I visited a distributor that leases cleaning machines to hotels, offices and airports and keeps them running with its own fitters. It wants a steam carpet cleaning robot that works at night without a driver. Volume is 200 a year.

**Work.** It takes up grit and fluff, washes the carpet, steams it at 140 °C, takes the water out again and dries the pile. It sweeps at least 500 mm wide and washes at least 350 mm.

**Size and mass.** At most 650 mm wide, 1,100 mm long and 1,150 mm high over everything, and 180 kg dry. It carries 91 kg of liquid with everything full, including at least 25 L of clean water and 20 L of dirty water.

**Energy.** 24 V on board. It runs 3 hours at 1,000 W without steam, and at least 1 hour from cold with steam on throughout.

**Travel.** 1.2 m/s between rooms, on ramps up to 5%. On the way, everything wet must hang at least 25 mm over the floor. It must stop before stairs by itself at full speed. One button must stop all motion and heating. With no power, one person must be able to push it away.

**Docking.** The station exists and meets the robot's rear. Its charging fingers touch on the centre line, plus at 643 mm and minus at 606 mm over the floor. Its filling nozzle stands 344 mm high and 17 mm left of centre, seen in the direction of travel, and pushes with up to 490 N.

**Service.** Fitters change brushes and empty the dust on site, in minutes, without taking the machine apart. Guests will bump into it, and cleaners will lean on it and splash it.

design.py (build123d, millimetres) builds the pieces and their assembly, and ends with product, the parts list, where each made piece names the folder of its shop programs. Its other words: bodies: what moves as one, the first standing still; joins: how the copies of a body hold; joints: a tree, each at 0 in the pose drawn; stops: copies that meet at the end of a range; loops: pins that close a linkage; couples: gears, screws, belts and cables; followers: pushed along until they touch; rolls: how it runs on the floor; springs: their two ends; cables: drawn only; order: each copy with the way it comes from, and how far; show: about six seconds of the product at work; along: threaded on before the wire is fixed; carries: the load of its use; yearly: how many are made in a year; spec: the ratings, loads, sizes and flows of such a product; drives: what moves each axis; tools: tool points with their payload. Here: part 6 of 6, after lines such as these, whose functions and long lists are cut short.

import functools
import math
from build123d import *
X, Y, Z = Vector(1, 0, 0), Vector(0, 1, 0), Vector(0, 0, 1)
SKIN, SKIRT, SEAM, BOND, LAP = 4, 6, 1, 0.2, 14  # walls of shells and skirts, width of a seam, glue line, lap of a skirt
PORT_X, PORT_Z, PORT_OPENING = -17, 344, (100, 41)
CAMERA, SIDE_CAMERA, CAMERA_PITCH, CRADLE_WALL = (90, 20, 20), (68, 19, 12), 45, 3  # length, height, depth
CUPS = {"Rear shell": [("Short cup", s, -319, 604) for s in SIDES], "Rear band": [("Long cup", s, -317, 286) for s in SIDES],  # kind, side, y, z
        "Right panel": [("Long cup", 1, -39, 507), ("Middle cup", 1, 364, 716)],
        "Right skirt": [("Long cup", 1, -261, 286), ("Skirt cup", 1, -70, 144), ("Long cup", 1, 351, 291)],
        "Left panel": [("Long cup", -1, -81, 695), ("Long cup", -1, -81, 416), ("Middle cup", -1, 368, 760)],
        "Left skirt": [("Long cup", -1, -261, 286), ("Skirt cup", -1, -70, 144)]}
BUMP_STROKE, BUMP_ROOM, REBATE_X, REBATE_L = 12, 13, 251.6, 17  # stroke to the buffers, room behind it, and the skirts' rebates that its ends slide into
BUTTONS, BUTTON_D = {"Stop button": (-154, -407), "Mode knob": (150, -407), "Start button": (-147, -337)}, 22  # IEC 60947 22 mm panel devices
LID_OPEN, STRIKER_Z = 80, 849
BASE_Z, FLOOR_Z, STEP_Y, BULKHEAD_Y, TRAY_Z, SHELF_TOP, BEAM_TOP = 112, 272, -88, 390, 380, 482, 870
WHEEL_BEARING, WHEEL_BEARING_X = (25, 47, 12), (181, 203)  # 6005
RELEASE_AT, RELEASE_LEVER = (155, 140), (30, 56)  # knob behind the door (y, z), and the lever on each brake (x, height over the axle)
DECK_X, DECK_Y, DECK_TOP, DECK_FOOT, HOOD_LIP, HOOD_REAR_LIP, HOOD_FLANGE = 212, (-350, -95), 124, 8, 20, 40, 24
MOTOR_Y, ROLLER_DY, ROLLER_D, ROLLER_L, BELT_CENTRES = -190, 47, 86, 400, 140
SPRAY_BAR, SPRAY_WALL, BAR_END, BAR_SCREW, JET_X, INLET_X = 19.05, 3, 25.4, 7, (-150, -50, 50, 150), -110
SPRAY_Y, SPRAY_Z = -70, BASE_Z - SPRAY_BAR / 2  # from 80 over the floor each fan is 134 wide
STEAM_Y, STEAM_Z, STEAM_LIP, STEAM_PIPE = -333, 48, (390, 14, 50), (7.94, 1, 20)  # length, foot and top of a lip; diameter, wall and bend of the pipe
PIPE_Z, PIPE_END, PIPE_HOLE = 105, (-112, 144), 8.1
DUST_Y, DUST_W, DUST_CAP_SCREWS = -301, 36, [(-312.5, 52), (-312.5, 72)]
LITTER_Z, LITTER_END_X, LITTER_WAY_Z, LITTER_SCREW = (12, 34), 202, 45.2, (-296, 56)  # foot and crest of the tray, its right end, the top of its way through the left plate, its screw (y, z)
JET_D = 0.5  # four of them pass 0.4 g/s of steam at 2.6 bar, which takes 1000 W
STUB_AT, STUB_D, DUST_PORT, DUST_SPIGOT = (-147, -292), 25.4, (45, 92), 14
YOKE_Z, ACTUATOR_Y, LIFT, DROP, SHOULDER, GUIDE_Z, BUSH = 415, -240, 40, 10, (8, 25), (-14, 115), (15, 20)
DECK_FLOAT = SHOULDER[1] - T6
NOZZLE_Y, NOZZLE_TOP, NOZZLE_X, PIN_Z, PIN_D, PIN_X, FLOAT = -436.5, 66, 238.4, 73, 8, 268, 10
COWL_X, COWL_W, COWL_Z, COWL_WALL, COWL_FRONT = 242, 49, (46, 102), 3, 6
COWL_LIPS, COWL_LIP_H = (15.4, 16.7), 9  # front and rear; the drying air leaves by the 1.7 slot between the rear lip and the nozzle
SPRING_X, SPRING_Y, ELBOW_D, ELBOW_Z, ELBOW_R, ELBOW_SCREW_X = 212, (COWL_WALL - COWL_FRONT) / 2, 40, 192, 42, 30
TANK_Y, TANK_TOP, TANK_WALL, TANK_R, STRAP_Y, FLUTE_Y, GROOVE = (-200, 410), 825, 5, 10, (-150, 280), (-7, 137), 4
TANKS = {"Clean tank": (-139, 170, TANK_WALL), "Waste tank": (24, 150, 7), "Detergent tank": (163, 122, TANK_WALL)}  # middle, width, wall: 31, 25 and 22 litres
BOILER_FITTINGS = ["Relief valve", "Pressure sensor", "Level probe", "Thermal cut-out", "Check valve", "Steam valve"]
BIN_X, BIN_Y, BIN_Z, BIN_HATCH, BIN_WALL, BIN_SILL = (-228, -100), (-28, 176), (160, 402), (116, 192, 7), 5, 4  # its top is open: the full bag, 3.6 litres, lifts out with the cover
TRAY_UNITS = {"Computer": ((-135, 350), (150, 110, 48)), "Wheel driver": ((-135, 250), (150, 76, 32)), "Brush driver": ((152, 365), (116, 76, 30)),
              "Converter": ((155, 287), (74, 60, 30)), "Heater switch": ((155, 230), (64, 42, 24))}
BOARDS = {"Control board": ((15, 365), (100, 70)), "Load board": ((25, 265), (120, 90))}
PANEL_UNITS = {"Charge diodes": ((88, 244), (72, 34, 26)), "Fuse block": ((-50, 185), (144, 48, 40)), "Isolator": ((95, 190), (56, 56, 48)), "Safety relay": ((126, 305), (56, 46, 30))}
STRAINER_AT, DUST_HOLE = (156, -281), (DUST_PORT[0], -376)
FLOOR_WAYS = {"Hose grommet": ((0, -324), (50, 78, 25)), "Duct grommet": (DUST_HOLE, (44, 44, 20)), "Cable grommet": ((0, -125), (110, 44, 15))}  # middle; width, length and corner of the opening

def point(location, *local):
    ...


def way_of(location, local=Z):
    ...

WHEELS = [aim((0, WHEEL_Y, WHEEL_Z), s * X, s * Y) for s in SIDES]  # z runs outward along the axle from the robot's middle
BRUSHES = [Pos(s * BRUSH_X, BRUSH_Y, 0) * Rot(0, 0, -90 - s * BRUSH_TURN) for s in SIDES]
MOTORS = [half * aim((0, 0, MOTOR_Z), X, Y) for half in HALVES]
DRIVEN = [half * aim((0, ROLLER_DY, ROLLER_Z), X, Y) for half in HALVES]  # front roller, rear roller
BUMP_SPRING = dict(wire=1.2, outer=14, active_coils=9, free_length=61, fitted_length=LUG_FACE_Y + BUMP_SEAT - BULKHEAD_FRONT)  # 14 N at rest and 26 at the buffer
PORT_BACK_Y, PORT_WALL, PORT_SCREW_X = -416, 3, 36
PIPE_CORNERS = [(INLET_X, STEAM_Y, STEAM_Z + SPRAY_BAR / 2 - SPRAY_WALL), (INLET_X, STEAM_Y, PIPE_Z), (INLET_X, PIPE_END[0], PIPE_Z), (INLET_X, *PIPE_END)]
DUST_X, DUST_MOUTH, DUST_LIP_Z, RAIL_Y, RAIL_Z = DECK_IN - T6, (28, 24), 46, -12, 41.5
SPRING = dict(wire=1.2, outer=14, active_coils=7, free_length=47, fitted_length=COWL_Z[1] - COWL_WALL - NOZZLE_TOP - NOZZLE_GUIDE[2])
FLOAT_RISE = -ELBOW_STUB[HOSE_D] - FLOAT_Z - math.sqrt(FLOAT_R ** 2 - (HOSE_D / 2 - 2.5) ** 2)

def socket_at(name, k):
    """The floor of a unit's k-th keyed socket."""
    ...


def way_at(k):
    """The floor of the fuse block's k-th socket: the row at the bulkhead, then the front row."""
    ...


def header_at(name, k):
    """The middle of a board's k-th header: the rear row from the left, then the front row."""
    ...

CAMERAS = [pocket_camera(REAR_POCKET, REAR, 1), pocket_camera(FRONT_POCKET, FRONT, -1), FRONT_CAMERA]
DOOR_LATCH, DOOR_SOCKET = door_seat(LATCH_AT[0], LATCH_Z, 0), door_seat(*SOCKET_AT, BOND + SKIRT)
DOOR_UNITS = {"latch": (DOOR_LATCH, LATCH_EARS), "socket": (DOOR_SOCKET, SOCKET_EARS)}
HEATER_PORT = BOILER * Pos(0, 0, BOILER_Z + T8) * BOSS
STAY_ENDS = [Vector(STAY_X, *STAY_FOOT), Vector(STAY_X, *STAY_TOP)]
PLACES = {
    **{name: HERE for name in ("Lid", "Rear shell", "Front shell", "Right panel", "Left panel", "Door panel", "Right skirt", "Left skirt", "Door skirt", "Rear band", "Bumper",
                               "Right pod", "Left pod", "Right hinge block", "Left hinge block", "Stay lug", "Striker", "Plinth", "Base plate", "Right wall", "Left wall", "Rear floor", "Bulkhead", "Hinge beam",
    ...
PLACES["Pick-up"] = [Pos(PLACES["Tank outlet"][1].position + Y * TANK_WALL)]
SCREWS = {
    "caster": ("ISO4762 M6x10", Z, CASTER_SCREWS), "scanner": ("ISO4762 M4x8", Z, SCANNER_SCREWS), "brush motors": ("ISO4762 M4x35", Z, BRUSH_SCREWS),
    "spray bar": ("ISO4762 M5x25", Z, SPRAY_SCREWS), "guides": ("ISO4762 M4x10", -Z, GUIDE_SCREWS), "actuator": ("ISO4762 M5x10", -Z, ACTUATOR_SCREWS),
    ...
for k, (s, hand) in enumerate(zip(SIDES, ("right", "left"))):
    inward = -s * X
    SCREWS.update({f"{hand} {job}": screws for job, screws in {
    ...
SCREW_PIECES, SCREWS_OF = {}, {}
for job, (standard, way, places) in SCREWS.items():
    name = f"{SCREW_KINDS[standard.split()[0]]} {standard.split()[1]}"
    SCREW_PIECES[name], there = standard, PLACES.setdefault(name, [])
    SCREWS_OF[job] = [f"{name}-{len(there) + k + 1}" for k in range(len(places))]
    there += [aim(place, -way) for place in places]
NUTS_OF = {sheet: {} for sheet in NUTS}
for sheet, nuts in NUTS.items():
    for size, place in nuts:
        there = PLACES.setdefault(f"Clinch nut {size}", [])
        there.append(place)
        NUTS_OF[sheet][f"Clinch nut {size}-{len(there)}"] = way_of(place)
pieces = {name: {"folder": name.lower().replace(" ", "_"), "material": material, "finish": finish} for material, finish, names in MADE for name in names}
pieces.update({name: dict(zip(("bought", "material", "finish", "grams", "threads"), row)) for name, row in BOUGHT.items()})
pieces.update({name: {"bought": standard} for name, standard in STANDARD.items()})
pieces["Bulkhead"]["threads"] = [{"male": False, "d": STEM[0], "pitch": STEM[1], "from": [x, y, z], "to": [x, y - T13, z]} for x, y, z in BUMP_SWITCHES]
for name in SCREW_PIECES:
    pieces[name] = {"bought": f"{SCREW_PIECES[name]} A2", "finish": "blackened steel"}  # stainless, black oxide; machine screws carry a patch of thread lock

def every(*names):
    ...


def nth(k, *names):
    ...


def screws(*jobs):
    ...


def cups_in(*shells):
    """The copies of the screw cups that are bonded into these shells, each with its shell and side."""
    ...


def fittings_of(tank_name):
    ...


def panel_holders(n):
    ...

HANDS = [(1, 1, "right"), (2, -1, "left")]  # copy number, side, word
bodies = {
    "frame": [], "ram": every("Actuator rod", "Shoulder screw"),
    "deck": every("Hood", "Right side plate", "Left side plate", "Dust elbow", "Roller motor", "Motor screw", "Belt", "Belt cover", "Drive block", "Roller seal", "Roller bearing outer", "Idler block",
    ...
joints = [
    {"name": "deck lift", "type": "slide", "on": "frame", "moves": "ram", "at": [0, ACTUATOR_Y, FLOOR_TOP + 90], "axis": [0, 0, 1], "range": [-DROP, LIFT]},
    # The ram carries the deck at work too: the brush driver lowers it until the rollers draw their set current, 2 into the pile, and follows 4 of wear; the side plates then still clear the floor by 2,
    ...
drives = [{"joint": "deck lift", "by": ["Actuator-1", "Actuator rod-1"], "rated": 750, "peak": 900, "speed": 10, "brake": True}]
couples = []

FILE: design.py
for n, s, hand in HANDS:
    roller, other, other_hand = ("front", 2, "left") if s > 0 else ("rear", 1, "right")
    bodies[f"{hand} wheel"] = nth(n, "Drive output", "Spindle", "Wheel", "Tyre", "Motor key", "Wheel key", "Bearing spacer", "Seal sleeve", "Wheel washer", "Wheel bearing inner") + [f"Wheel bearing inner-{n + 2}"] + screws(f"{hand} wheel")
    bodies[f"{hand} brush"] = nth(n, "Brush shaft", "Brush hub", "Side brush") + screws(f"{hand} hub", f"{hand} brush")
    bodies[f"{roller} motor"] = nth(n, "Motor shaft", "Pulley", "Pulley key") + screws(f"{hand} motor pulley")
    bodies[f"{roller} roller"] = (nth(n, "Roller", "Dog shaft", "Roller pulley") + nth(other, "Idler shaft", "Idler washer") + nth(n + 2, "Pulley key") + [f"Roller bearing inner-{k}" for k in (n, n + 2, other + 4)]
                                  + screws(f"{hand} roller pulley", f"{other_hand} idler"))
    for name, on, place, z, axis in ((f"{hand} wheel", "frame", WHEELS, WHEEL_BEARING_X[1], [1, 0, 0]), (f"{hand} brush", "frame", BRUSHES, BASE_Z, [0, 0, s]),
                                     (f"{roller} motor", "deck", MOTORS, DECK_X, [1, 0, 0]), (f"{roller} roller", "deck", DRIVEN, DECK_X, [1, 0, 0])):
        joints.append({"name": name, "type": "hinge", "on": on, "moves": name, "at": list(point(place[n - 1], 0, 0, z)), "axis": axis})
    bodies[f"{hand} plunger"] = [f"Switch plunger-{n}"]
    joints.append({"name": f"{hand} plunger", "type": "slide", "on": "frame", "moves": f"{hand} plunger", "at": list(point(PLACES["Bump switch"][n - 1], 0, 0, 20)), "axis": [0, -1, 0], "range": [0, BUMP_ROOM]})
    couples.append({"follows": f"{roller} roller", "drive": f"{roller} motor", "between": nth(n, "Roller pulley", "Pulley"), "belt": f"Belt-{n}"})
    # 1.27 N m x 16 x 0.85 at 190 rpm; 0.38 N m x 20 x 0.85 at 150 rpm; 0.08 N m x 33 x 0.7 at 90 rpm
    # To sweep, both rollers brush rearward, into the litter tray; to wash, the front one is reversed and scrubs against the travel
    # The wheel driver ramps starts and stops to 0.5 m/s2, half of what would lift the caster, and to 0.2 on its rated slope of 5.5%; it backs at 0.1 m/s at most, under the eye of the rear camera
    # Safe stop, forward only: 3 m/s2 (26 N m a wheel when full) after 0.1 s. From 1.39 m/s that takes 460 of the 580 that the cliff sensors look ahead, from 0.8 m/s at work 190
    # Near anything that lidars, cameras or sonars find it slows to 0.1 m/s, from which the bumper stops it in 9 of its 12: 2 to open, 5 in 0.05 s, 2 to brake
    drives += [{"joint": f"{hand} wheel", "by": nth(n, "Drive motor", "Drive output"), "rated": 17, "peak": 35, "speed": 1140, "brake": True},
               {"joint": f"{roller} motor", "by": nth(n, "Roller motor", "Motor shaft"), "rated": 6.4, "peak": 13, "speed": 900},
               {"joint": f"{hand} brush", "by": nth(n, "Brush motor", "Brush shaft"), "rated": 1.8, "peak": 4, "speed": 540}]


def joined(how, to, *others):
    return [[other, to, how] for other in others]


joins = [
    # MIG welds of the frame, TIG welds of the stainless and aluminium pieces, spin welds in the tanks
    *joined("weld", "Base plate-1", *every("Right wall", "Left wall", "Rear floor", "Bulkhead", "Wheel bracket", "Battery tray")), ["Bin stand-1", "Left wall-1", "weld"],
    *(join for wall_copy in every("Right wall", "Left wall") for join in joined("weld", wall_copy, *every("Rear floor", "Bulkhead", "Hinge beam", "Cross bar"))),
    *joined("weld", "Rear floor-1", *every("Spigot bracket", "Port bracket")), *joined("weld", "Cross bar-1", *every("Arch plate")), *joined("weld", "Shelf-1", *every("Shelf rib", "Shelf drain")), *joined("weld", "Hood-1", "Air stub-1", "Rod plate-1"),
    *joined("weld", "Nozzle-1", *every("Nozzle cap")), *joined("weld", "Boiler shell-1", "Boiler floor-1", "Boiler head-1", "Heater boss-1"), *joined("weld", "Dust nozzle-1", *every("Dust cap")),
    *joined("weld", "Litter tray-1", "Litter end-1", "Litter grip-1"), *joined("weld", "Bulkhead-1", *every("Bumper ear")),
    *joined("weld", "Spray bar-1", *every("Bar end")[:2]), *joined("weld", "Steam bar-1", *every("Bar end")[2:], *every("Steam pipe", "Steam lip")), *([*nth(n, "Slot plate", "Cowl end"), "weld"] for n in (1, 2)),
    *(join for name in TANKS for join in joined("weld", f"{name}-1", *fittings_of(name))),
    *joined("weld", "Waste tank-1", *every("Hatch boss")),
    # Methacrylate adhesive on shells, bosses and elbows; silicone, which can be cut free, on cameras, loudspeaker and lagging; tape on lights, foam and buffer
    *([cup, shell, "glue"] for cup, shell, _ in cups_in(*CUPS)),
    *joined("glue", "Rear shell-1", *every("Rear band", "Right pod", "Left pod", "Rear light", "Hose clip"), "Camera cradle-1"),
    *joined("glue", "Front shell-1", *every("Front light", "Shell lug", "Front cradle"), "Camera cradle-2"), *joined("glue", "Bumper-1", *every("Bumper lug")),
    *joined("glue", "Right panel-1", "Right skirt-1", "Speaker-1"), *joined("glue", "Left panel-1", "Left skirt-1"),
    *(join for n, _, hand in HANDS for join in joined("glue", f"{hand.title()} panel-1", *panel_holders(n))), *([f"Magnet-{k + 1}", f"Panel pad-{k}", "glue"] for k in range(1, 5)),
    *joined("glue", "Cowl-1", *every("Glide pad")), ["Litter ramp-1", "Litter tray-1", "glue"],
    *joined("glue", "Door panel-1", *every("Door skirt", "Door pad"), "Door boss-1", "Door boss-2"), *joined("glue", "Door skirt-1", "Skirt pad-1", "Door boss-3", "Door boss-4"),
    ["Door buffer-1", "Left wall-1", "glue"], ["Head lagging-1", "Boiler head-1", "glue"], ["Floor lagging-1", "Boiler floor-1", "glue"], *([f"Tyre-{n}", f"Wheel-{n}", "glue"] for n in (1, 2)),
    *joined("glue", "Lid-1", *every("Right hinge block", "Left hinge block", "Stay lug", "Striker", "Plinth")), ["Magnet-1", "Striker-1", "glue"], ["Colour camera-1", "Plinth-1", "glue"],
    ["Side camera-1", "Right pod-1", "glue"], ["Side camera-2", "Left pod-1", "glue"], ["Lagging-1", "Boiler shell-1", "glue"], ["Float cage-1", "Waste cover-1", "glue"],
    *joined("glue", "Waste cover-1", *every("Waste gasket", "Waste elbow")), *joined("glue", "Bin cover-1", *every("Bin gasket", "Bin elbow")),
    *([f"Strap pad-{n}", f"Tank strap-{n}", "glue"] for n in (1, 2)), *joined("rests", "Shelf-1", *every(*TANKS)),
    ["Basket-1", "Waste tank-1", "rests"], ["Dust bin-1", "Bin stand-1", "rests"],
    *(join for sheet, nuts in NUTS_OF.items() for join in joined("press", sheet, *nuts)), *([f"Guide bush-{n + k}", f"Rod guide-{n}", "press"] for n in (1, 2) for k in (0, 2)),
    ["Base grommet-1", "Base plate-1", "press"], *joined("press", "Turbine sleeve-1", "Turbine-1", "Diverter-1"),
    *joined("press", "Rear floor-1", *every(*FLOOR_WAYS)), ["Dust bag-1", "Bin elbow-1", "press"], ["Filter-1", "Bin elbow-2", "press"],
    ["Tank cap-1", "Detergent tank-1", "press"], ["Tank cap-2", "Clean tank-1", "press"], *joined("press", "Electronics tray-1", *every("Standoff")),
    *([f"{a}-{n}", f"{b}-{n}", "press"] for n in (1, 2) for a, b in (("Wheel seal", "Wheel housing"), ("Brush seal", "Brush guard"), ("Drain hose", "Drain spigot"), ("Hose cap", "Drain hose"), ("Idler cap", "Idler block"))),
    *([f"Hose cap-{n}", f"Hose clip-{n}", "snap"] for n in (1, 2)), *([*nth(n, "Hose clamp", "Drain hose"), "clamp"] for n in (1, 2)), ["Pick-up-1", "Tank outlet-2", "press"],
    *([*nth(n, "Steam skirt", "Steam lip"), "clamp"] for n in (1, 2)), *([*nth(n, "Hose cuff", "Bin elbow"), "press"] for n in (1, 2)),
    ["Elbow collar-1", "Cowl-1", "press"], *joined("clamp", "Bin cover-1", *every("Bin latch")), *joined("press", "Dust bin-1", *every("Latch insert")),
    *([f"Bumper insert-{n + k}", f"Bumper lug-{n}", "press"] for n in (1, 2) for k in (0, 2)),
    *([seal, f"{plate} plate-1", "press"] for seal, plate in zip(every("Roller seal"), ("Right side", "Left side", "Rear idler", "Front idler")))]


def put(copies_put, way=Z, travel=150):
    return {"put": [copies_put] if isinstance(copies_put, str) else copies_put, "from": list(Vector(way)), "travel": travel}


def lead(copies_put, *moves):
    return {"put": [copies_put] if isinstance(copies_put, str) else copies_put, "path": [list(Vector(move)) for move in moves]}


def drive_in(*jobs, travel=45):
    return [put(SCREWS_OF[job], -SCREWS[job][1], travel) for job in jobs]


def group(name, *steps):
    return {"group": name, "steps": list(steps)}


def bearing(use, k):
    return nth(k, f"{use} bearing inner", f"{use} bearing outer")


def cups_into(*shells):
    return [put(cup, side * X, 40) for cup, _, side in cups_in(*shells)]


def with_nuts(sheet):
    return [put(sheet), *(put(nut, way, 20) for nut, way in NUTS_OF[sheet].items())]


def camera_unit(k, cradle_copy):
    way = way_of(CAMERAS[k])
    return [group(f"camera {k}", put(cradle_copy), put(f"Depth camera-{k + 1}", -way, 40), *drive_in(f"camera {k}")), put(f"@camera {k}", way, 120)]


order = [put("Base plate-1"), put(every("Wheel bracket"), -Z), put(every("Battery tray", "Bulkhead", "Rear floor"), Z, 300), put(every("Bumper ear"), Y),
         group("right wall", *with_nuts("Right wall-1")), put("@right wall", X), group("left wall", *with_nuts("Left wall-1"), put("Bin stand-1", X)), put("@left wall", -X, 250), put("Hinge beam-1"), put("Cross bar-1", X, 520), put("Arch plate-1", X), put("Arch plate-2", -X),
         put(every("Spigot bracket", "Port bracket"), -Y), put(every("Drain spigot"), Y, 60), put(every("Spigot nut"), -Y), put(every("Base grommet", "Blow-off"), Z, 800), put(["Door buffer-1", "Release knob-1"], -X), lead("Stem nut-3", X * 160, Z * 800)]
for n, s, hand in HANDS:
    out = s * X
    order += [lead(nth(n, "Drive motor", "Drive output"), -out * 10.5, -Z * 150),
              group(f"{hand} spindle", put(f"Spindle-{n}"), put(bearing("Wheel", n), out), put(f"Bearing spacer-{n}", out), put(bearing("Wheel", n + 2), out), put(f"Seal sleeve-{n}", out), put(nth(n, "Motor key", "Wheel key"), Z),
                    put(f"Wheel housing-{n}", out), put(f"Wheel seal-{n}", out)),
              put(f"@{hand} spindle", out), *drive_in(f"{hand} housing", travel=100),
              group(f"{hand} tyre", put(f"Wheel-{n}"), put(f"Tyre-{n}", out)), put(f"@{hand} tyre", out), put(f"Wheel washer-{n}", out), *drive_in(f"{hand} wheel"),
              put(nth(n, "Brush motor", "Brush shaft"), Z, 850), group(f"{hand} guard", put(f"Brush guard-{n}"), put(f"Brush seal-{n}", -Z)), put(f"@{hand} guard", -Z)]
order += [*drive_in("brush motors", travel=120), put(every("Brush hub"), -Z), *drive_in("right hub", "left hub", travel=100),
          put(every("Caster plate", "Caster fork", "Caster wheel"), -Z), *drive_in("caster", travel=120), put(every("Cliff sensor", "Floor scanner"), -Z), put(every("Stem nut")[:2], Z, 60), *drive_in("scanner", travel=120),
          group("spray bar", put("Spray bar-1"), put("Bar end-1", X), put("Bar end-2", -X), put(every("Jet")[:4], -Z), put("Bar inlet-1")), put("@spray bar", -Z), *drive_in("spray bar", travel=120)]

deck = [*with_nuts("Hood-1"), put("Air stub-1"), put("Rod plate-1", -Z), lead("Air duct-1", Y * 72, -Z * 150), *drive_in("air duct"), put(every("Rod foot")), put(every("Lift rod"), Z, 60), *drive_in("rods", travel=130),
        group("steam shoe", put("Steam bar-1"), put("Bar end-3", X), put("Bar end-4", -X), put("Steam pipe-1"), put("Steam lip-1", Y, 40), put("Steam lip-2", -Y, 40), put(every("Jet")[4:], -Z), put(every("Steam skirt"), -Z, 40)), put("@steam shoe", -Z),
        group("dust nozzle", put("Dust nozzle-1"), put("Dust cap-1", X), put("Dust cap-2", -X), put("Dust duct-1"), *drive_in("dust duct", travel=80)), lead("@dust nozzle", Y * 36, -Z * 150),
        put("Dust elbow-1", -Y), *drive_in("dust elbow", travel=60), put(every("Roller"), -Z)]
for n, s, hand in HANDS:
    out, plate = s * X, f"{hand.title()} side plate-1"
    deck += [group(f"{hand} drive", put(plate), put(f"Roller seal-{n}", out), put(nth(n, "Roller motor", "Motor shaft"), -out), put(every("Motor screw")[4 * n - 4:4 * n], out, 45), put(f"Dog shaft-{n}", -out),
                   put(bearing("Roller", n), out), put(bearing("Roller", n + 2), out), put(f"Drive block-{n}", out), *drive_in(f"{hand} block"),
                   put([f"Pulley key-{n}", f"Pulley key-{n + 2}"], Z, 30), put(nth(n, "Pulley", "Roller pulley"), out),
                   *drive_in(f"{hand} motor pulley", f"{hand} roller pulley", travel=200), {"put": [f"Belt-{n}"], "in_place": "wound"}),  # an endless belt, hung on the motor's pulley and slipped onto the roller's
             put(f"@{hand} drive", out, 250), *drive_in(f"{hand} hood", f"{hand} shoes", travel=60), put(f"Belt cover-{n}", out), *drive_in(f"{hand} cover", travel=60),
             group(f"{hand} idler", *with_nuts(f"{'Rear' if s > 0 else 'Front'} idler plate-1"), put(f"Roller seal-{n + 2}", -out), put(f"Idler shaft-{n}", -out), put(bearing("Roller", n + 4), out), put(f"Idler washer-{n}", out),
                   *drive_in(f"{hand} idler"), put(f"Idler block-{n}", out), *drive_in(f"{hand} idler block"), put(f"Idler cap-{n}", out)),
             put(f"@{hand} idler", out), *drive_in(f"{hand} idler plate", travel=60)]
deck += [group("nozzle", put("Nozzle-1"), put("Nozzle cap-1", X), put("Nozzle cap-2", -X), put("Nozzle pin-1", X), put("Nozzle pin-2", -X), *drive_in("right pin", "left pin", "right cap plug", "left cap plug"),
               put(every("Nozzle guide")), *drive_in("spring seats"), put(every("Nozzle spring")), group("cowl", put("Cowl-1"), lead(every("Glide pad"), Y * 5, -Z * 30)), put("@cowl", X, 540), *drive_in("spring pins"),
               *(step for n, s, hand in HANDS for step in (group(f"{hand} end", put(f"Cowl end-{n}"), put(f"Slot plate-{n}", s * X)), put(f"@{hand} end", s * X))), *drive_in("right cowl end", "left cowl end"),
               put("Suction elbow-1"), *drive_in("elbow", travel=160), {"put": ["Elbow collar-1"], "in_place": "threaded"},  # the foam is drawn over the elbow's tail
               put(every("Nozzle arm"), Y), *drive_in("cowl arms", travel=120)),
         put("@nozzle", -Y), *drive_in("right arm", "left arm", travel=80),
         group("litter tray", put("Litter tray-1"), put("Litter end-1", X), put("Litter grip-1", -X), put("Litter ramp-1", Y)), put("@litter tray", -X, 470), put("Knurled screw-3", -X, 45)]

for n in (1, 2):
    order += [group(f"guide {n}", put(f"Rod guide-{n}"), put(f"Guide bush-{n}", -Z, 30), put(f"Guide bush-{n + 2}", Z, 30)), put(f"@guide {n}", Z, 650)]

order += [put(every("Hose grommet", "Cable grommet"), Z, 650), lead("Duct grommet-1", Z * 110, -Y * 150), *drive_in("guides", travel=650), put(every("Deck buffer"), -Z), group("deck", *deck), put("@deck", -Z, 450),
          put(every("Actuator", "Actuator rod"), Z, 650), *drive_in("actuator", travel=650), put("Yoke-1", Z, 500), *drive_in("yoke", travel=500), put("Shoulder screw-1", Z, 500),
          group("turbine", put("Turbine-1"), put("Turbine sleeve-1"), put("Diverter-1"), put("Vacuum switch-1", Y)), put("@turbine", Z, 650), *drive_in("turbine", travel=650),
          put(every("Feed pump", "Valve block", "Dryer", "Strainer"), Z, 720), put("Drain pump-1", -Y),
          group("port", put("Port box-1"), put("Inlet valve-1", Y), put("Port ring-1", -Y), put("Water port-1", -Y)), lead("Dosing pump-1", Z * 110, -Y * 150), lead(screws("dosing pump"), Z * 110, -Y * 150),
          put("@port", -Y), *drive_in("floor units", travel=720), *drive_in("port"), put(every("Spigot tail", "Drain valve"), Z, 600),
          group("boiler", put("Boiler floor-1"), put("Boiler shell-1"), put("Heater boss-1", way_of(HEATER_PORT)), put("Boiler head-1"), put("Lagging-1", Z, 280),
                put(every("Port seal")[:-1]), put(nth(1, *BOILER_FITTINGS), Z, 250), put("Head lagging-1"), put("Port seal-7", -Z), put("Drain plug-1", -Z), put("Floor lagging-1", -Z),
                put("Heater seal-1", way_of(HEATER_PORT)), put("Heater-1", way_of(HEATER_PORT), 220)),
          put(every("Boiler foot"), Z, 800), put("@boiler", Z, 800), *drive_in("boiler", travel=800), put("Battery-1", -X, 450), *drive_in("battery"), put("Main fuse-1", -X), *drive_in("main fuse"),
          put(every(*PANEL_UNITS, "Contactor"), Y), *drive_in("panel units", travel=100),
          *(step for n in (1, 2) for step in (group(f"switch {n}", put(nth(n, "Bump switch", "Switch plunger")), put(f"Stem nut-{n + 3}", -Y, 30)), put(f"@switch {n}", Y))),
          put(every("Bumper buffer"), Y), *drive_in("bumper springs", travel=100), put(every("Bumper spring"), Y),
          group("electronics", *with_nuts("Electronics tray-1"), put(every("Standoff"), -Z), put(every(*TRAY_UNITS, *BOARDS)), *drive_in("tray units", "boards", travel=90)),
          put("@electronics", Y, 300), *drive_in("right tray", "left tray"),
          group("shelf", *with_nuts("Shelf-1"), put(every("Shelf rib", "Shelf drain"), -Z)), put("@shelf", Y, 700), *drive_in("right shelf", "left shelf")]
for name in TANKS:
    order += [group(name, put(f"{name}-1"), put(fittings_of(name), -Y), *[put(every("Hatch boss")), lead("Pick-up-1", Y * 160, Z * 400)] * (name == "Waste tank")), put(f"@{name}", Z, 420)]
order += [*(step for n in (1, 2) for step in (group(f"strap {n}", *with_nuts(f"Tank strap-{n}"), put(f"Strap pad-{n}", -Z)), put(f"@strap {n}"))),
          *drive_in("right straps", "left straps"), put(every("Buffer", "Lid catch", "Tank cap")), put("Basket-1", Z, 330),
          group("waste cover", put("Waste cover-1"), put(every("Waste elbow")), put("Waste gasket-1", -Z), put("Float ball-1", -Z), put("Float cage-1", -Z)), put("@waste cover", Z, 220),
          put(every("Knurled screw")[:2], Z, 80),
          group("bin cover", put("Bin cover-1"), put(every("Bin elbow")), put(every("Bin gasket", "Filter", "Dust bag"), -Z)),
          group("bin", put("Dust bin-1"), put(every("Latch insert")[:2], X, 20), put(every("Latch insert")[2:], -X, 20), put("@bin cover", Z, 260), put("Bin latch-1", X), put("Bin latch-2", -X), *drive_in("right bin latch", "left bin latch")),
          lead("@bin", Z * (BIN_SILL + 0.5), -X * 200), put(every("Hose cuff"), -Y, 14),
          group("bumper", put("Bumper-1"),
                *(step for n in (1, 2) for step in (group(f"lug {n}", put(f"Bumper lug-{n}"), put(f"Bumper insert-{n}", -Z, 30), put(f"Bumper insert-{n + 2}", Z, 30)), put(f"@lug {n}", -Y))),
                put(every("Glide washer")[:2], -Z, 30), put(every("Glide washer")[2:], Z, 100)),
          put("@bumper", Y, 200), put(every("Bumper pin")[:2], -Z, 60), put(every("Bumper pin")[2:], Z, 100),
          group("front", put("Front shell-1"), put(every("Shell lug"), -Y),
                *(put(f"{name}-{n}", way_of(PLACES[name][n - 1]), 60) for name in ("Front light", "Sonar") for n in (1, 2)),
                *(put(f"Sonar nut-{n}", -way_of(PLACES["Sonar"][n - 1]), 60) for n in (1, 2)), *camera_unit(1, "Camera cradle-2"), *camera_unit(2, "Front cradle-1")),
          put("@front", Y, 200), *drive_in("right lug", "left lug"), put(every("Side brush"), -Z), *drive_in("right brush", "left brush"),
          group("lid", put("Lid-1"), put(every("Right hinge block", "Left hinge block", "Stay lug", "Striker"), -Z, 220), put("Magnet-1", -Z), put("Plinth-1"), put("Lidar-1", -Z, 260), *drive_in("lidar"), put("Colour camera-1", (0, -1, -0.1), 20),
                *(put(gasket_copy, way_of(place)) for gasket_copy, place in zip(every("Button gasket", "Button seal"), PLACES["Button gasket"] + PLACES["Button seal"])),
                *(step for k, name in enumerate(BUTTONS) for way in [way_of(PLACES[name][0])] for step in (put(f"{name}-1", way), put(f"Panel nut-{k + 1}", -way, 60))),
                put(every("Lid hinge", "Lid leaf"), -Z), *drive_in("lid leaves", travel=80),
                group("stay", put(every("Stay tube", "Stay rod")), put("Stay pivot-1", -X), put("Stay pivot-2", X)), put("@stay", -Z), *drive_in("stay top")),
          put("@lid", Z, 250), *drive_in("lid hinges", "stay foot"),
          group("door", put("Door panel-1"), put("Door skirt-1", -X), put(every("Door pad", "Skirt pad", "Door boss"), X),
                put(every("Latch", "Latch cam"), way_of(DOOR_LATCH), 60), put("Charge socket-1", way_of(DOOR_SOCKET), 60), *drive_in(*DOOR_UNITS),
                put(every("Door hinge", "Door leaf"), -Y), *drive_in("door leaves")),
          lead("@door", -Y * 12, -X * 100), *drive_in("door hinges"),
          group("left side", put("Left panel-1"), put("Left skirt-1", -X), *cups_into("Left panel", "Left skirt"), put(panel_holders(2), X), put(["Magnet-4", "Magnet-5"], X)), put("@left side", -X),
          group("right side", put("Right panel-1"), put("Right skirt-1", X), put("Speaker-1", -X), *cups_into("Right panel", "Right skirt"), put(panel_holders(1), -X), put(["Magnet-2", "Magnet-3"], -X)),
          put("@right side", X),
          group("rear", put("Rear shell-1"), put("Rear band-1", -Y, 200), *cups_into("Rear shell", "Rear band"), put("Right pod-1", X), put("Left pod-1", -X),
                *(put(f"{name}-{n}", way_of(PLACES[name][n - 1]), 60) for name in ("Side camera", "Rear light") for n in (1, 2)),
                put(every("Contact", "Hose clip"), -Y), put(every("Terminal post"), Y, 180), *drive_in("contacts", travel=170), *camera_unit(0, "Camera cradle-1")),
          lead("@rear", -Z * 6, -Y * 250), *drive_in("right shells", "left shells", "right panel", "left panel"),
          *(step for n in (1, 2) for step in (group(f"hose {n}", put(f"Drain hose-{n}"), put(f"Hose cap-{n}"), put(f"Hose clamp-{n}", Y)), put(f"@hose {n}", -Y)))]


def on(name, n, *local):
    """A terminal or hose tail of the n-th copy of a piece."""
    return point(PLACES[name][n - 1], *local)


def socket(name, k):
    return on(name, 1, *socket_at(name, k))


def fuse_way(k):
    return on("Fuse block", 1, *way_at(k))


def header(name, k, aside=0):
    return on(name, 1, *(header_at(name, k) + X * aside))


def run(d, finish, *corners, first=("frame", 0), bend=3.2):
    """A cable or hose from end to end, rounded at the corners between. first: the body that carries its start, and how many of the corners with it."""
    line = [Vector(c) for c in corners]
    ways = [(b - a).normalized() for a, b in zip(line, line[1:])]
    body, carried = first
    through = [[body, list(line[0]), list(ways[0])]]
    for k, (corner, a, b) in enumerate(zip(line[1:], ways, ways[1:])):
        reach = bend * d * math.tan(math.radians(a.get_angle(b)) / 2)
        through += [[body if k < carried else "frame", list(at), list(way)] for at, way in ((corner - a * reach, a), (corner + b * reach, b))]
    return {"d": d, "finish": finish, "through": [*through, [body if carried >= len(ways) else "frame", list(line[-1]), list(ways[-1])]]}


def looped(start, heading, cable):
    """A cable or hose that leaves the deck and swings across its travel, in a free bow, to where the frame holds it."""
    return {**cable, "through": [["deck", list(start), list(heading)], *cable["through"]]}


def hung(on_door, on_frame):
    """A lead that hangs in a free loop across the door's hinge, between its last tie on the door and its first on the frame."""
    return {**on_frame, "through": on_door["through"] + on_frame["through"]}


RED, RETURN, POWER, HOT, SIGNAL, WATER, DUCT = "red rubber", "black rubber", "orange rubber", "#b5452a silicone", "grey rubber", "#3f78c0 rubber", "#1b1b1c rubber"
OUTSIDE, STEAM = "#161617 rubber", "#1b1b1c silicone"  # cables in view under the body; braided PTFE hose in an insulating sleeve
# Rails. 24 V, 150 A: battery, main fuse on the battery, isolator, fuse block with four bars and the return bar. Every cable has a way of its own size:
#   battery bar, ahead of the isolator: mode knob 3 A, which latches the isolator; charging 50 A. Rear contacts and door socket each feed it through their own diode,
#     so neither is ever live from the battery or from the other, and a flat or switched-off robot charges too; the control board senses both
#   logic bar: safety relay 3 A; converter 7.5 A; load board 10 A (three pumps, four valves, flap valve, four lights, coil of contactor 3)
#   motor bar, over contactors 1 and 2 in series: wheel driver 80 A (2 x 25 A, 50 A peak; one cable to each motor with its brake and encoder);
#     brush driver 25 A (rollers 2 x 6 A, side brushes 2 x 1.5 A, lift 2 A); turbine 25 A, its speed set by the load board
#   heater bar, over contactor 3, then over the heater switch: boiler 80 A (63 A); dryer 20 A (13 A). The thermal cut-out lies in the coil circuit of contactor 3
# 12 V, 10 A, from the converter: computer (both lidars, loudspeaker, and six cameras on its 5 V USB) and control board (level, boiler, vacuum, sonar, lid, charger and safety relay signals, start button, mode knob).
# CAN joins computer, battery, both drivers and both boards.
# Stop: the button's two contacts are two channels of the safety relay, and the release knob's contact is a third. Either calls the wheel driver's stop; then the relay drops contactors 1 and 2, whose mirror
# contacts it watches, and cuts the load board's SAFE rail: all motors and pumps stop, the brakes fall in, the heaters go off and the valves shut. Only the start button's second contact resets it,
# and not while the knob holds the brakes off, which the loudspeaker and the lights warn of.
# The bump switches, in series, and the two cliff sensors, fed by the relay, have inputs of their own. Each calls the safe stop and bars forward travel while it lasts, but leaves the power on: the robot backs off.
# Plus (red) and minus (black) of the heavy rails and of the whole charging way are single cores; every other cable holds all cores of its unit, both leads among them.
# Cables are tied to the frame and end in keyed plugs, and hoses are clamped on their tails: ties, plugs and the clamps inside are left out
cables = [
    run(38, DUCT, on("Suction elbow", 1, 0, ELBOW_R + 14, ELBOW_Z), (0, -316, 192), (0, -316, 872), (3, -120, 872), (3, -70, 863), on("Waste elbow", 1, 0, -48, 34), first=("nozzle", 1), bend=1.5),  # suction, a stretch hose
    run(38, DUCT, on("Waste elbow", 2, 0, -48, 34), (43, 60, 863), (140, -38, 872), (140, -312, 872), (140, -312, 430), on("Diverter", 1, 0, -52, 25), bend=1.5),  # wet air to the flap valve
    run(32, DUCT, on("Dust elbow", 1, *DUST_HOLE, 150), (45, -376, 434), (-100, -376, 434), (-100, -290, 434), (-183, -207, 434), on("Hose cuff", 1, 0, 0, 14), first=("deck", 0), bend=1.5),  # dry dirt, a stretch hose
    run(32, DUCT, on("Hose cuff", 2, 0, 0, 14), (-147, -172, 432), on("Diverter", 1, -52, 0, 25), bend=1.5),  # dry air to the flap valve
    run(25, DUCT, on("Air stub", 1, 0, 0, 30), on("Dryer", 1, 0, 0, -16), first=("deck", 0)),  # drying air, a stretch hose on a wire helix, 40 long when closed and 140 drawn out: the deck's lift and float take it from 65 to 119
    run(24, DUCT, on("Tank outlet", 2, 0, 0, 23), (58, -236, 514), (98, -328, 464), on("Drain pump", 1, 0, 0, 104), bend=1.5),  # waste to the drain pump
    run(24, DUCT, on("Drain pump", 1, 0, -38, 76), (98, -366, 470), (159, -348, 470), on("Spigot tail", 1, 0, 0, 27), bend=1.3),  # drain pump to the right hose
    run(24, DUCT, on("Tank outlet", 1, 0, 0, 23), (-159, -348, 514), on("Drain valve", 1, 0, 0, 56), bend=2),  # clean water to the left hose's valve
    run(10, RED, on("Battery", 1, -180, 27, 192), on("Main fuse", 1, 22, 0, 16)),  # battery plus
    run(10, RED, on("Main fuse", 1, -22, 0, 16), (-186, 414, 258), (-139, 418, 231), (-119, 445, 217), on("Isolator", 1, 12, 0, 43)),  # fuse to isolator
    run(10, RED, on("Isolator", 1, -12, 0, 43), (-69, 447, 223), on("Contactor", 3, -12, 0, 47)),  # isolator to contactor 3
    run(10, RED, on("Contactor", 3, -12, 0, 47), on("Contactor", 2, 12, 0, 47)),  # link to contactor 2
    run(10, RED, on("Contactor", 2, -12, 0, 47), on("Contactor", 1, 12, 0, 47)),  # contactors 2 and 1 in series
    run(10, RED, on("Contactor", 1, -12, 0, 47), (112, 448, 278), (114, 433, 209), fuse_way(9)),  # motor bar
    run(9, RED, on("Contactor", 3, 12, 0, 47), (-54, 461, 288), (-26, 453, 261), (18, 432, 219), fuse_way(15)),  # heater bar
    run(7, RED, on("Isolator", 1, 12, 0, 43), (-66, 460, 230), (-34, 432, 230), (-14, 414, 223), fuse_way(8)),  # battery bar
    run(6, RED, on("Isolator", 1, -12, 0, 43), (-67, 447, 192), (-40, 440, 227), (-14, 432, 221), fuse_way(17)),  # logic bar
    run(10, RETURN, on("Battery", 1, -180, -18, 170), (-188, 330, 255), (-166, 441, 232), (2, 432, 241), fuse_way(16)),  # battery minus
    run(8, RED, fuse_way(13), (50, 432, 213), (66, 412, 427), (-135, 221, 438), socket("Wheel driver", 3)),  # wheel driver plus
    run(8, RETURN, fuse_way(14), (28, 429, 218), (-46, 413, 432), (-64, 227, 453), socket("Wheel driver", 6)),  # wheel driver minus
    run(8, RED, fuse_way(11), (82, 432, 445), (129, 218, 444), socket("Heater switch", 0)),  # heater switch plus
    run(8, HOT, socket("Heater switch", 1), (142, 234, 453), (183, 125, 442), on("Heater", 1, 0, 12, 11)),  # boiler heater, plus
    run(8, HOT, fuse_way(10), (98, 432, 233), (180, 408, 233), (173, 143, 170), on("Heater", 1, 12, 0, 11)),  # boiler heater, minus
    run(9, OUTSIDE, on("Drive motor", 1, 52, 0, 80), (80, 111, 70), (200, 222, 107), (198, 200, 197), (49, 198, 336), (-56, 187, 447), (-92, 228, 452), socket("Wheel driver", 5)),  # right wheel motor, brake and encoder
    run(9, OUTSIDE, on("Drive motor", 2, 52, 0, 80), (-80, -97, 70), (-6, 21, 112), (199, 238, 101), (192, 233, 348), (10, 205, 369), (-17, 193, 383), (-81, 183, 448), (-111, 224, 449), socket("Wheel driver", 4)),  # left wheel motor, brake and encoder
    run(5, OUTSIDE, on("Release knob", 1, 2.5, 0, -36), (-189, 155, 138), (49, 74, 119), (49, 45, 126), on("Drive motor", 1, 0, RELEASE_LEVER[1], RELEASE_LEVER[0] + 2)),  # Bowden cable to the right brake
    run(5, OUTSIDE, on("Release knob", 1, -2.5, 0, -36), (-189, 155, 142), (-65, 45, 126), on("Drive motor", 2, 0, RELEASE_LEVER[1], RELEASE_LEVER[0] + 2)),  # Bowden cable to the left brake
    run(8, WATER, on("Bar inlet", 1, 0, 0, 34), (-110, -70, 347), (-113, -221, 349), on("Valve block", 1, 32, -15, 34)),  # water to the spray bar
    looped(PIPE_CORNERS[-1], Z, run(10, STEAM, (0, -113, 268), (0, -113, 278), (82, -96, 417), on("Steam valve", 1, 0, -24, 14))),  # steam to the shoe
    looped(on("Roller motor", 1, 37, 0, 130), (-0.8, 0.6, 0), run(7, OUTSIDE, (30, -135, 268), (30, -135, 280), (186, -15, 446), (185, 336, 447), socket("Brush driver", 5))),  # front roller motor
    looped(on("Roller motor", 2, -37, 0, 130), (0.8, 0.6, 0), run(7, OUTSIDE, (-30, -135, 268), (-30, -135, 277), (29, -70, 446), (169, 336, 447), socket("Brush driver", 4))),  # rear roller motor
    run(9, HOT, on("Relief valve", 1, 24, 0, 16), (199, 55, 419), (185, -45, 153), on("Blow-off", 1, 0, 0, 26)),  # blow-off from the relief valve to the floor
    run(8, WATER, on("Shelf drain", 1, 0, 0, 0), (-75, -143, 431), (-150, -48, 194), on("Blow-off", 2, 0, 0, 26)),  # spills from the shelf to the floor
    run(8, WATER, on("Tank tail", 1, 0, 0, 16), (-80, -233, 510), (91, -347, 464), (156, -332, 292), on("Strainer", 1, 0, -26, 15)),  # clean water to the strainer
    run(8, WATER, on("Strainer", 1, 0, 26, 15), (156, -237, 292), (94, -209, 316), (-27, -147, 371), (-180, -118, 384), on("Feed pump", 1, -40, 17.5, 78)),  # strainer to feed pump
    run(8, WATER, on("Feed pump", 1, -40, -17.5, 78), (-180, -152, 386), (-66, -162, 367), (-61, -206, 292), on("Valve block", 1, 56, 0, 15)),  # feed pump to valves
    run(9, STEAM, on("Valve block", 1, -32, -15, 34), (-177, -221, 347), (7, -10, 482), on("Check valve", 1, 0, 0, 32)),  # boiler feed, clean water only
    run(8, WATER, on("Inlet valve", 1, 0, 0, 32), (-17, -360, 344), (-80, -237, 800), on("Float valve", 1, 0, 0, 16)),  # filling from the station
    run(7, WATER, on("Tank tail", 2, 0, 0, 16), (195, -240, 510), (86, -240, 501), (78, -244, 383), (31, -244, 380), (22, -360, 376), (-79, -368, 372), on("Dosing pump", 1, -13, -11.5, 60)),  # detergent to the dosing pump
    run(7, WATER, on("Dosing pump", 1, -13, 11.5, 60), (-79, -346, 369), (-69, -79, 283), (-76, -70, 128), on("Bar inlet", 1, 11, 0, 16)),  # detergent to the spray bar's tee
    run(7, RED, on("Contact", 1, 30, 0, -11.4), (30, -323, 643), (-30, -205, 467), (-36, -85, 435), (-60, 146, 416), (-57, 204, 372), (-70, 406, 352), (-79, 441, 303), (-71, 440, 253), socket("Charge diodes", 1)),  # upper contact, plus
    run(7, RETURN, on("Contact", 2, -30, 0, -11.4), (-30, -433, 606), (-84, -183, 460), (-82, -68, 441), (-71, 124, 421), (-65, 204, 373), (-81, 412, 358), (-83, 444, 256), socket("Charge diodes", 2)),  # lower contact, minus
    run(7, RED, socket("Charge diodes", 0), (-42, 424, 239), (15, 452, 291), (2, 414, 211), fuse_way(7)),  # charging current to the battery bar
    run(7, RETURN, socket("Charge diodes", 6), (-57, 443, 251), (19, 458, 232), (66, 432, 226), fuse_way(12)),  # charging current from the return bar
    run(4, SIGNAL, socket("Charge diodes", 3), (-95, 441, 248), (-67, 453, 317), (-1, 410, 395), (39, 338, 407), header("Control board", 5)),  # dock and charger sense
    run(7, POWER, on("Turbine", 1, 0, 68, 96), (140, -97, 373), (195, 54, 341), (174, 409, 278), (114, 414, 215), fuse_way(0)),  # turbine supply
    run(6, POWER, on("Dryer", 1, 48, 0, 24), (-85, -292, 301), (7, -86, 414), (101, 96, 423), (155, 218, 423), socket("Heater switch", 2)),  # dryer
    run(6, POWER, fuse_way(2), (82, 415, 220), (73, 412, 352), (105, 172, 380), (181, 218, 440), socket("Heater switch", 4)),  # dryer supply
    run(7, POWER, fuse_way(1), (98, 414, 209), (65, 422, 425), (102, 336, 434), socket("Brush driver", 0)),  # brush driver supply
    run(6, POWER, fuse_way(3), (66, 414, 297), (67, 410, 348), (101, 421, 415), (180, 266, 431), socket("Converter", 2)),  # converter supply
    run(6, POWER, fuse_way(4), (50, 414, 209), (67, 430, 290), (50, 424, 416), (-17, 302, 415), header("Load board", 8)),  # load board supply
    run(4, POWER, fuse_way(5), (34, 414, 217), (-38, 427, 274), socket("Safety relay", 0)),  # safety relay supply
    run(4, POWER, fuse_way(6), (18, 414, 218), (-3, 408, 230), (-83, 416, 158), on("Isolator", 1, 0, -27, 10)),  # feed of the mode knob and the isolator's coil
    run(6, POWER, socket("Safety relay", 3), (-133, 454, 302), (-67, 430, 395), (7, 302, 430), header("Load board", 10)),  # SAFE rail
    run(4, POWER, socket("Safety relay", 1), (-117, 449, 305), (-59, 442, 330), (4, 423, 335), on("Contactor", 2, 0, 22, 10)),  # coils and mirror contacts of contactors 2 and 1
    run(4, POWER, on("Contactor", 2, 0, -22, 10), (30, 413, 270), (71, 406, 267), (110, 413, 270), on("Contactor", 1, 0, -22, 10)),  # coil and mirror contact of contactor 1
    run(4, POWER, header("Load board", 11), (19, 302, 425), (-50, 415, 411), on("Contactor", 3, 0, 22, 10)),  # coil of contactor 3
    run(4, RED, socket("Safety relay", 4), (-154, 438, 286), (-168, 442, 263), (-168, 431, 212), on("Bump switch", 2, -8, 0, 21)),  # bump switches
    run(4, RED, on("Bump switch", 2, 0, 8, 21), (-154, 424, 150), (154, 424, 150), on("Bump switch", 1, 0, -8, 21)),  # right bump switch
    run(4, RED, on("Release knob", 1, 0, 5, -30), (-202, 153, 153), (-201, 186, 154), (-190, 200, 352), (-178, 388, 369), (-167, 427, 320), socket("Safety relay", 9)),  # contact of the brake release
    run(4, RED, socket("Safety relay", 8), (-132, 448, 331), (-124, 412, 440), (-156, 221, 429), socket("Wheel driver", 2)),  # safe stop and safe direction
    run(4, SIGNAL, socket("Safety relay", 7), (-117, 454, 335), (-45, 440, 387), (3, 392, 410), header("Control board", 9)),  # state of the safety relay
    run(4, SIGNAL, on("Vacuum switch", 1, 0, 0, 28), (140, 30, 430), (130, 169, 417), (39, 392, 405), header("Control board", 12)),  # vacuum switch
    run(4, RED, on("Start button", 1, 0, -10, -30), (-149, -377, 897), on("Stop button", 1, 0, 10, -22), first=("lid", 4)),  # reset contact, on by the stop button's cable
    run(5, POWER, socket("Converter", 0), (130, 266, 424), (-66, 304, 460), socket("Computer", 12)),  # computer supply
    run(4, POWER, socket("Converter", 1), (155, 266, 428), (51, 392, 429), header("Control board", 13)),  # control board supply
    run(5, POWER, on("Brush motor", 1, 0, 0, 231), (194, 427, 432), (202, 336, 433), socket("Brush driver", 6)),  # right side brush motor
    run(5, POWER, on("Brush motor", 2, 0, 0, 231), (-194, 427, 235), (-192, 441, 301), (31, 416, 437), (135, 336, 437), socket("Brush driver", 2)),  # left side brush motor
    run(5, POWER, on("Actuator", 1, 0, 52, 108), (0, -188, 398), (25, -11, 447), (152, 336, 453), socket("Brush driver", 3)),  # lift actuator and its potentiometer
    run(5, POWER, on("Feed pump", 1, 63, 0, 35), (-63, -135, 312), (-27, -34, 444), (-17, 228, 446), header("Load board", 0)),  # feed pump
    run(4, POWER, on("Valve block", 1, 0, 9, 24), (-145, -197, 412), (-8, 200, 414), (-5, 226, 401), header("Load board", 1)),  # water valves
    run(4, POWER, on("Dosing pump", 1, 20, 0, 26), (-33, -357, 303), (-10, -5, 445), (7, 228, 445), header("Load board", 2)),  # dosing pump
    run(4, POWER, on("Drain pump", 1, -21, 0, 60), (46, -328, 337), (31, -48, 423), (31, 228, 412), header("Load board", 4)),  # drain pump
    run(4, POWER, on("Drain valve", 1, -30, 13, 22), (-189, -330, 426), (-115, -207, 409), (30, -18, 428), (55, 302, 405), header("Load board", 14)),  # drain valve
    run(4, POWER, on("Diverter", 1, 46, 20, 24), (186, 57, 426), (55, 228, 450), header("Load board", 6)),  # flap valve
    run(4, HOT, on("Steam valve", 1, 15, 0, 34), (118, -10, 437), (43, 183, 427), (43, 228, 402), header("Load board", 5)),  # steam valve
    run(4, HOT, on("Thermal cut-out", 1, 0, 0, 26), (-30, 55, 458), (19, 228, 419), header("Load board", 3)),  # thermal cut-out
    run(4, SIGNAL, on("Turbine", 1, 68, 0, 96), (223, -172, 373), (192, 169, 423), (67, 228, 403), header("Load board", 7)),  # turbine speed
    run(4, SIGNAL, header("Load board", 15), (67, 302, 456), (72, 226, 457), (168, 218, 454), socket("Heater switch", 3)),  # heater switch inputs
    run(4, POWER, on("Front light", 1, 0, 0, BOND), (219, 437, 549), (137, 424, 480), (33, 302, 416), header("Load board", 12, 2)),  # right front light
    run(4, POWER, on("Rear light", 1, 0, 0, BOND), (218, -425, 589), (191, -169, 455), (152, 158, 433), (48, 302, 409), header("Load board", 13, 2)),  # right rear light
    run(4, POWER, on("Front light", 2, 0, 0, BOND), (-221, 439, 549), (22, 432, 538), (25, 429, 475), (29, 302, 465), header("Load board", 12, -2)),  # left front light
    run(4, POWER, on("Rear light", 2, 0, 0, BOND), (-217, -424, 589), (-70, -197, 452), (33, 144, 420), (41, 302, 404), header("Load board", 13, -2)),  # left rear light
    run(4, RED, on("Stop button", 1, 10, 0, -22), (-137, -395, 896), (-100, -377, 878), (-77, -377, 876), (-77, -441, 876), (-77, -441, 705), (-77, -418, 705), (-103, -187, 451), (-32, 320, 448), (-66, 441, 396), (-119, 448, 303), socket("Safety relay", 2), first=("lid", 4)),  # stop button, two channels
    run(4, SIGNAL, on("Lidar", 1, 0, 0, -34), (0, -171, 957), (-59, -173, 953), (-63, -175, 893), (-71, -389, 876), (-71, -441, 876), (-71, -441, 705), (-71, -411, 705), (-91, -211, 477), (-100, -104, 447), (-124, 131, 450), (-204, 304, 439), socket("Computer", 0), first=("lid", 5)),  # dome lidar, Ethernet and supply
    run(4, SIGNAL, on("Colour camera", 1, 0, 0, 12), (0, -262, 990), (8, -252, 951), (71, -334, 876), (71, -441, 876), (71, -441, 713), (71, -418, 689), (32, -200, 465), (-20, -73, 443), (-193, 304, 452), socket("Computer", 1), first=("lid", 4)),  # colour camera
    run(4, SIGNAL, on("Mode knob", 1, -10, 0, -22), (133, -395, 896), (106, -378, 878), (77, -378, 876), (77, -441, 876), (77, -441, 711), (77, -437, 706), (52, -253, 490), (48, -64, 436), (51, 338, 413), header("Control board", 6), first=("lid", 4)),  # mode knob and start button
    run(4, RED, on("Mode knob", 1, 0, 0, -38), (148, -378, 870), (84, -339, 904), (67, -353, 876), (67, -441, 876), (67, -441, 705), (-1, -441, 705), (-43, -200, 468), (-48, -124, 450), (-55, 16, 449), (-53, 150, 417), (-45, 197, 377), (-21, 410, 349), (-23, 415, 293), (-44, 413, 225), (-80, 412, 222), on("Isolator", 1, 0, 27, 10), first=("lid", 4)),  # isolator coil
    run(4, SIGNAL, on("Start button", 1, 0, 0, -38), (-144, -316, 905), (144, -318, 897), (149, -377, 897), on("Mode knob", 1, 0, 10, -30), first=("lid", 4)),  # start button
    run(4, SIGNAL, on("Depth camera", 1, 0, 0, CAMERA[2]), (0, -409, 860), (-53, -200, 455), (-88, 68, 441), (-181, 304, 449), socket("Computer", 2)),  # rear camera
    run(4, SIGNAL, on("Depth camera", 2, 0, 0, CAMERA[2]), (0, 446, 758), (-138, 446, 756), (-139, 442, 440), (-142, 325, 440), (-112, 304, 440), socket("Computer", 8)),  # upper front camera
    run(4, SIGNAL, on("Depth camera", 3, 0, 0, CAMERA[2]), (0, 446, 473), (-92, 443, 467), (-100, 304, 459), socket("Computer", 9)),  # lower front camera
    run(4, SIGNAL, on("Side camera", 1, 0, 0, -SIDE_CAMERA[2]), (248, -359, 777), (221, -359, 775), (208, -197, 450), (140, 199, 450), (76, 231, 465), (-158, 304, 447), socket("Computer", 4)),  # right side camera
    run(4, SIGNAL, on("Side camera", 2, 0, 0, -SIDE_CAMERA[2]), (-228, -368, 783), (-117, -200, 455), (-115, 134, 436), (-148, 251, 453), (-170, 304, 439), socket("Computer", 3)),  # left side camera
    run(4, SIGNAL, on("Cliff sensor", 1, 0, 0, 16), (80, 440, 134), (-4, 457, 222), (-87, 455, 304), socket("Safety relay", 5)),  # right cliff sensor
    run(4, SIGNAL, on("Cliff sensor", 2, 0, 0, 16), (-80, 440, 131), (-96, 443, 200), (-124, 452, 304), socket("Safety relay", 6)),  # left cliff sensor
    run(4, SIGNAL, on("Sonar", 1, 0, 0, -22), (137, 436, 347), (54, 441, 404), (27, 392, 406), header("Control board", 11)),  # right sonar
    run(4, SIGNAL, on("Sonar", 2, 0, 0, -22), (-137, 439, 347), (-9, 392, 421), header("Control board", 8)),  # left sonar
    run(4, OUTSIDE, on("Floor scanner", 1, 25, 0, -14), (1, 345, 98), (186, 235, 107), (177, 201, 154), (-87, 196, 450), (-89, 304, 439), socket("Computer", 10)),  # navigation lidar
    run(4, SIGNAL, on("Speaker", 1, 17, 0, 11), (241, 287, 451), (-123, 304, 475), socket("Computer", 7)),  # loudspeaker
    run(4, SIGNAL, on("Level switch", 1, 0, 0, 12), (-120, -227, 560), (-120, -221, 481), (-121, -97, 439), (-87, 204, 425), (-23, 338, 409), header("Control board", 0, -2)),  # clean tank low
    run(4, SIGNAL, on("Level switch", 4, 0, 0, 12), (-160, -227, 790), (-142, -215, 479), (-132, -119, 451), (-48, 164, 456), (-17, 338, 411), header("Control board", 0, 2)),  # clean tank full
    run(4, SIGNAL, on("Level switch", 2, 0, 0, 12), (50, -227, 780), (74, -213, 476), (63, -88, 437), (37, 223, 446), (1, 338, 402), header("Control board", 2, -2)),  # waste tank level
    run(4, SIGNAL, on("Level switch", 3, 0, 0, 12), (190, -226, 560), (214, -226, 474), (210, -19, 430), (162, 173, 424), (137, 274, 431), (5, 338, 413), header("Control board", 2, 2)),  # detergent tank level
    run(4, HOT, on("Pressure sensor", 1, 0, 0, 46), (82, 120, 467), (85, 199, 447), (27, 338, 405), header("Control board", 4)),  # boiler pressure and temperature
    run(4, HOT, on("Level probe", 1, 0, 0, 32), (8, 120, 452), (-16, 303, 444), (-9, 338, 397), header("Control board", 1)),  # boiler levels
    run(4, SIGNAL, on("Lid catch", 1, 10, 0, 10), (78, 280, 841), (90, 294, 851), (48, 413, 841), (18, 424, 485), (15, 392, 396), header("Control board", 10)),  # lid contact
    run(4, SIGNAL, socket("Computer", 11), (-77, 304, 437), (-51, 349, 453), (-21, 392, 410), header("Control board", 7)),  # CAN to the control board
    run(4, SIGNAL, socket("Computer", 6), (-135, 304, 444), (-151, 196, 415), (-176, 200, 306), on("Battery", 1, -176, -27, 184)),  # CAN to the battery
    run(4, SIGNAL, socket("Computer", 5), (-147, 304, 439), (-168, 267, 442), (-199, 221, 420), socket("Wheel driver", 0)),  # CAN to the wheel driver
    run(4, SIGNAL, socket("Wheel driver", 1), (-178, 221, 431), (-30, 267, 463), (119, 336, 430), socket("Brush driver", 1)),  # CAN between the drivers
    run(4, SIGNAL, header("Control board", 3), (15, 338, 409), (22, 333, 451), (20, 304, 451), (-5, 302, 450), header("Load board", 9)),  # CAN between the boards
    hung(run(7, RED, on("Charge socket", 1, -26, 10, 16), (-242, 110, 334), (-242, 110, 310), first=("door", 2)),
         run(7, RED, (-242, -58, 324), (-242, -58, 348), (-242, -118, 348), (-215, -116, 365), (-123, -32, 425), (-86, 82, 425), (-86, 201, 375), (-98, 408, 351), (-104, 441, 328), (-120, 444, 251), socket("Charge diodes", 5))),  # charging socket, plus

    hung(run(7, RETURN, on("Charge socket", 1, -26, 2, 16), (-242, 119, 326), (-242, 119, 302), first=("door", 2)),
         run(7, RETURN, (-242, -67, 314), (-242, -67, 338), (-242, -131, 338), (-117, -57, 420), (-83, 70, 436), (-80, 109, 420), (-74, 200, 375), (-87, 407, 354), (-94, 440, 301), (-105, 445, 253), socket("Charge diodes", 4))),  # charging socket, minus
]

product = {
    "name": "Steam carpet cleaning robot", "yearly": 200, "pieces": pieces, "bodies": bodies, "joins": joins, "joints": joints, "drives": drives, "couples": couples,
    "loops": [{"between": ["stay rod", "lid"], "at": list(STAY_ENDS[1]), "axis": [1, 0, 0]}],
    "stops": [{"joint": "lid", "at": 0, "between": ["Striker-1", "Buffer-1"]}, {"joint": "lid", "at": LID_OPEN, "between": ["Stay rod-1", "Stay tube-1"]},
              {"joint": "deck float", "at": 0, "between": ["Yoke-1", "Actuator rod-1"]}, {"joint": "deck float", "at": DECK_FLOAT, "between": ["Yoke-1", "Shoulder screw-1"]},
              {"joint": "door", "at": 0, "between": ["Door panel-1", "Door buffer-1"]},
              {"joint": "float", "at": 0, "between": ["Float ball-1", "Float cage-1"]}, {"joint": "float", "at": FLOAT_RISE, "between": ["Float ball-1", "Waste elbow-2"]},
              {"joint": "bumper", "at": 0, "between": ["Bumper pin-1", "Base plate-1"]}, {"joint": "bumper", "at": BUMP_STROKE, "between": ["Bumper lug-1", "Bumper buffer-1"]},
              *({"joint": "nozzle float", "at": end, "between": ["Nozzle pin-1", "Cowl end-1"]} for end in (-FLOAT, FLOAT))],
    "springs": [{"copy": f"{name}-{n}", "from": [foot, list(on(name, n))], "to": [top, list(on(name, n, 0, 0, spring["fitted_length"]))]}
                for name, spring, foot, top in (("Nozzle spring", SPRING, "nozzle", "deck"), ("Bumper spring", BUMP_SPRING, "frame", "bumper")) for n in (1, 2)],
    "followers": [{"joint": f"{hand} plunger", "between": nth(n, "Switch plunger", "Bumper lug"), "toward": -1} for n, _, hand in HANDS],
    "rolls": {"along": [0, 1, 0], "wheels": [["right wheel", "Tyre-1"], ["left wheel", "Tyre-2"], ["caster wheel", "Caster wheel-1"]]},
    "tools": [{"on": "Hood-1", "at": [0, MOTOR_Y, 0], "payload_kg": 0}, {"on": "Shelf-1", "at": [0, sum(TANK_Y) / 2, (SHELF_TOP + TANK_TOP) / 2], "payload_kg": 91}],  # all tanks and the boiler full
    "carries": [{"on": [f"{name}-1"], "newtons": newtons} for name, newtons in zip((*TANKS, "Boiler floor"), (310, 250, 230, 120))],
    "cables": cables, "order": order,
    "show": [{"move": {"deck lift": LIFT, "roll": 150}, "seconds": 1}, {"move": {"deck lift": 0}, "seconds": 0.8},
             {"move": {"roll": 750, "right brush": 720, "left brush": 720, "front motor": -1440, "rear motor": -1440}, "seconds": 2.4, "steady": True},
             {"move": {"deck lift": LIFT}, "seconds": 0.6}, {"move": {"lid": LID_OPEN}, "seconds": 1.2}, {"move": {"lid": 0, "deck lift": 0}, "seconds": 1}],
    # Watts and hours hold for sweeping and washing (830 W and a reserve); with the steam on throughout it draws 1.9 kW and runs 1.3 hours, or 1.6 if heated on the dock
    "spec": {"size": [580, 990, 1040], "grams": 150000, "volts": 24, "watts": 1000, "run_hours": 3, "hot": {"Heater-1": 140, "Level probe-1": 140, "Lagging-1": 65, "Head lagging-1": 70, "Floor lagging-1": 70},
             "loads": [{"in": "Boiler shell-1", "bar": 3}, {"on": "Water port-1", "newtons": 490, "way": [0, 1, 0], "at": [PORT_X, PORT_BACK_Y - 19, PORT_Z]}],
             "flows": [{"of": "water", "bar": 6, "in": [INLET_X, SPRAY_Y, BASE_Z + 30], "out": [JET_X[0], SPRAY_Y, SPRAY_Z - 18], "bore": JET_D},
                       {"of": "steam", "bar": 2.6, "in": [INLET_X, PIPE_END[0], PIPE_END[1] - 4], "out": [JET_X[0], STEAM_Y, STEAM_Z - 18], "bore": JET_D},
                       {"of": "air", "bar": 0.12, "in": [0, DUST_Y + DUST_W / 2 - 2, (LITTER_Z[1] + DUST_LIP_Z) / 2], "out": [*DUST_HOLE, DUST_PORT[1] + 54], "bore": 10},
                       {"of": "air", "bar": 0.005, "in": [*STUB_AT, DECK_TOP + 24], "out": [-STUB_AT[0], NOZZLE_Y - COWL_LIPS[1] + 0.85, COWL_Z[0] + 2], "bore": 1.5},
                       {"of": "air", "bar": 0.12, "in": [0, NOZZLE_Y + 1, 2], "out": [0, NOZZLE_Y + ELBOW_R + 10, ELBOW_Z], "bore": 4}]}}
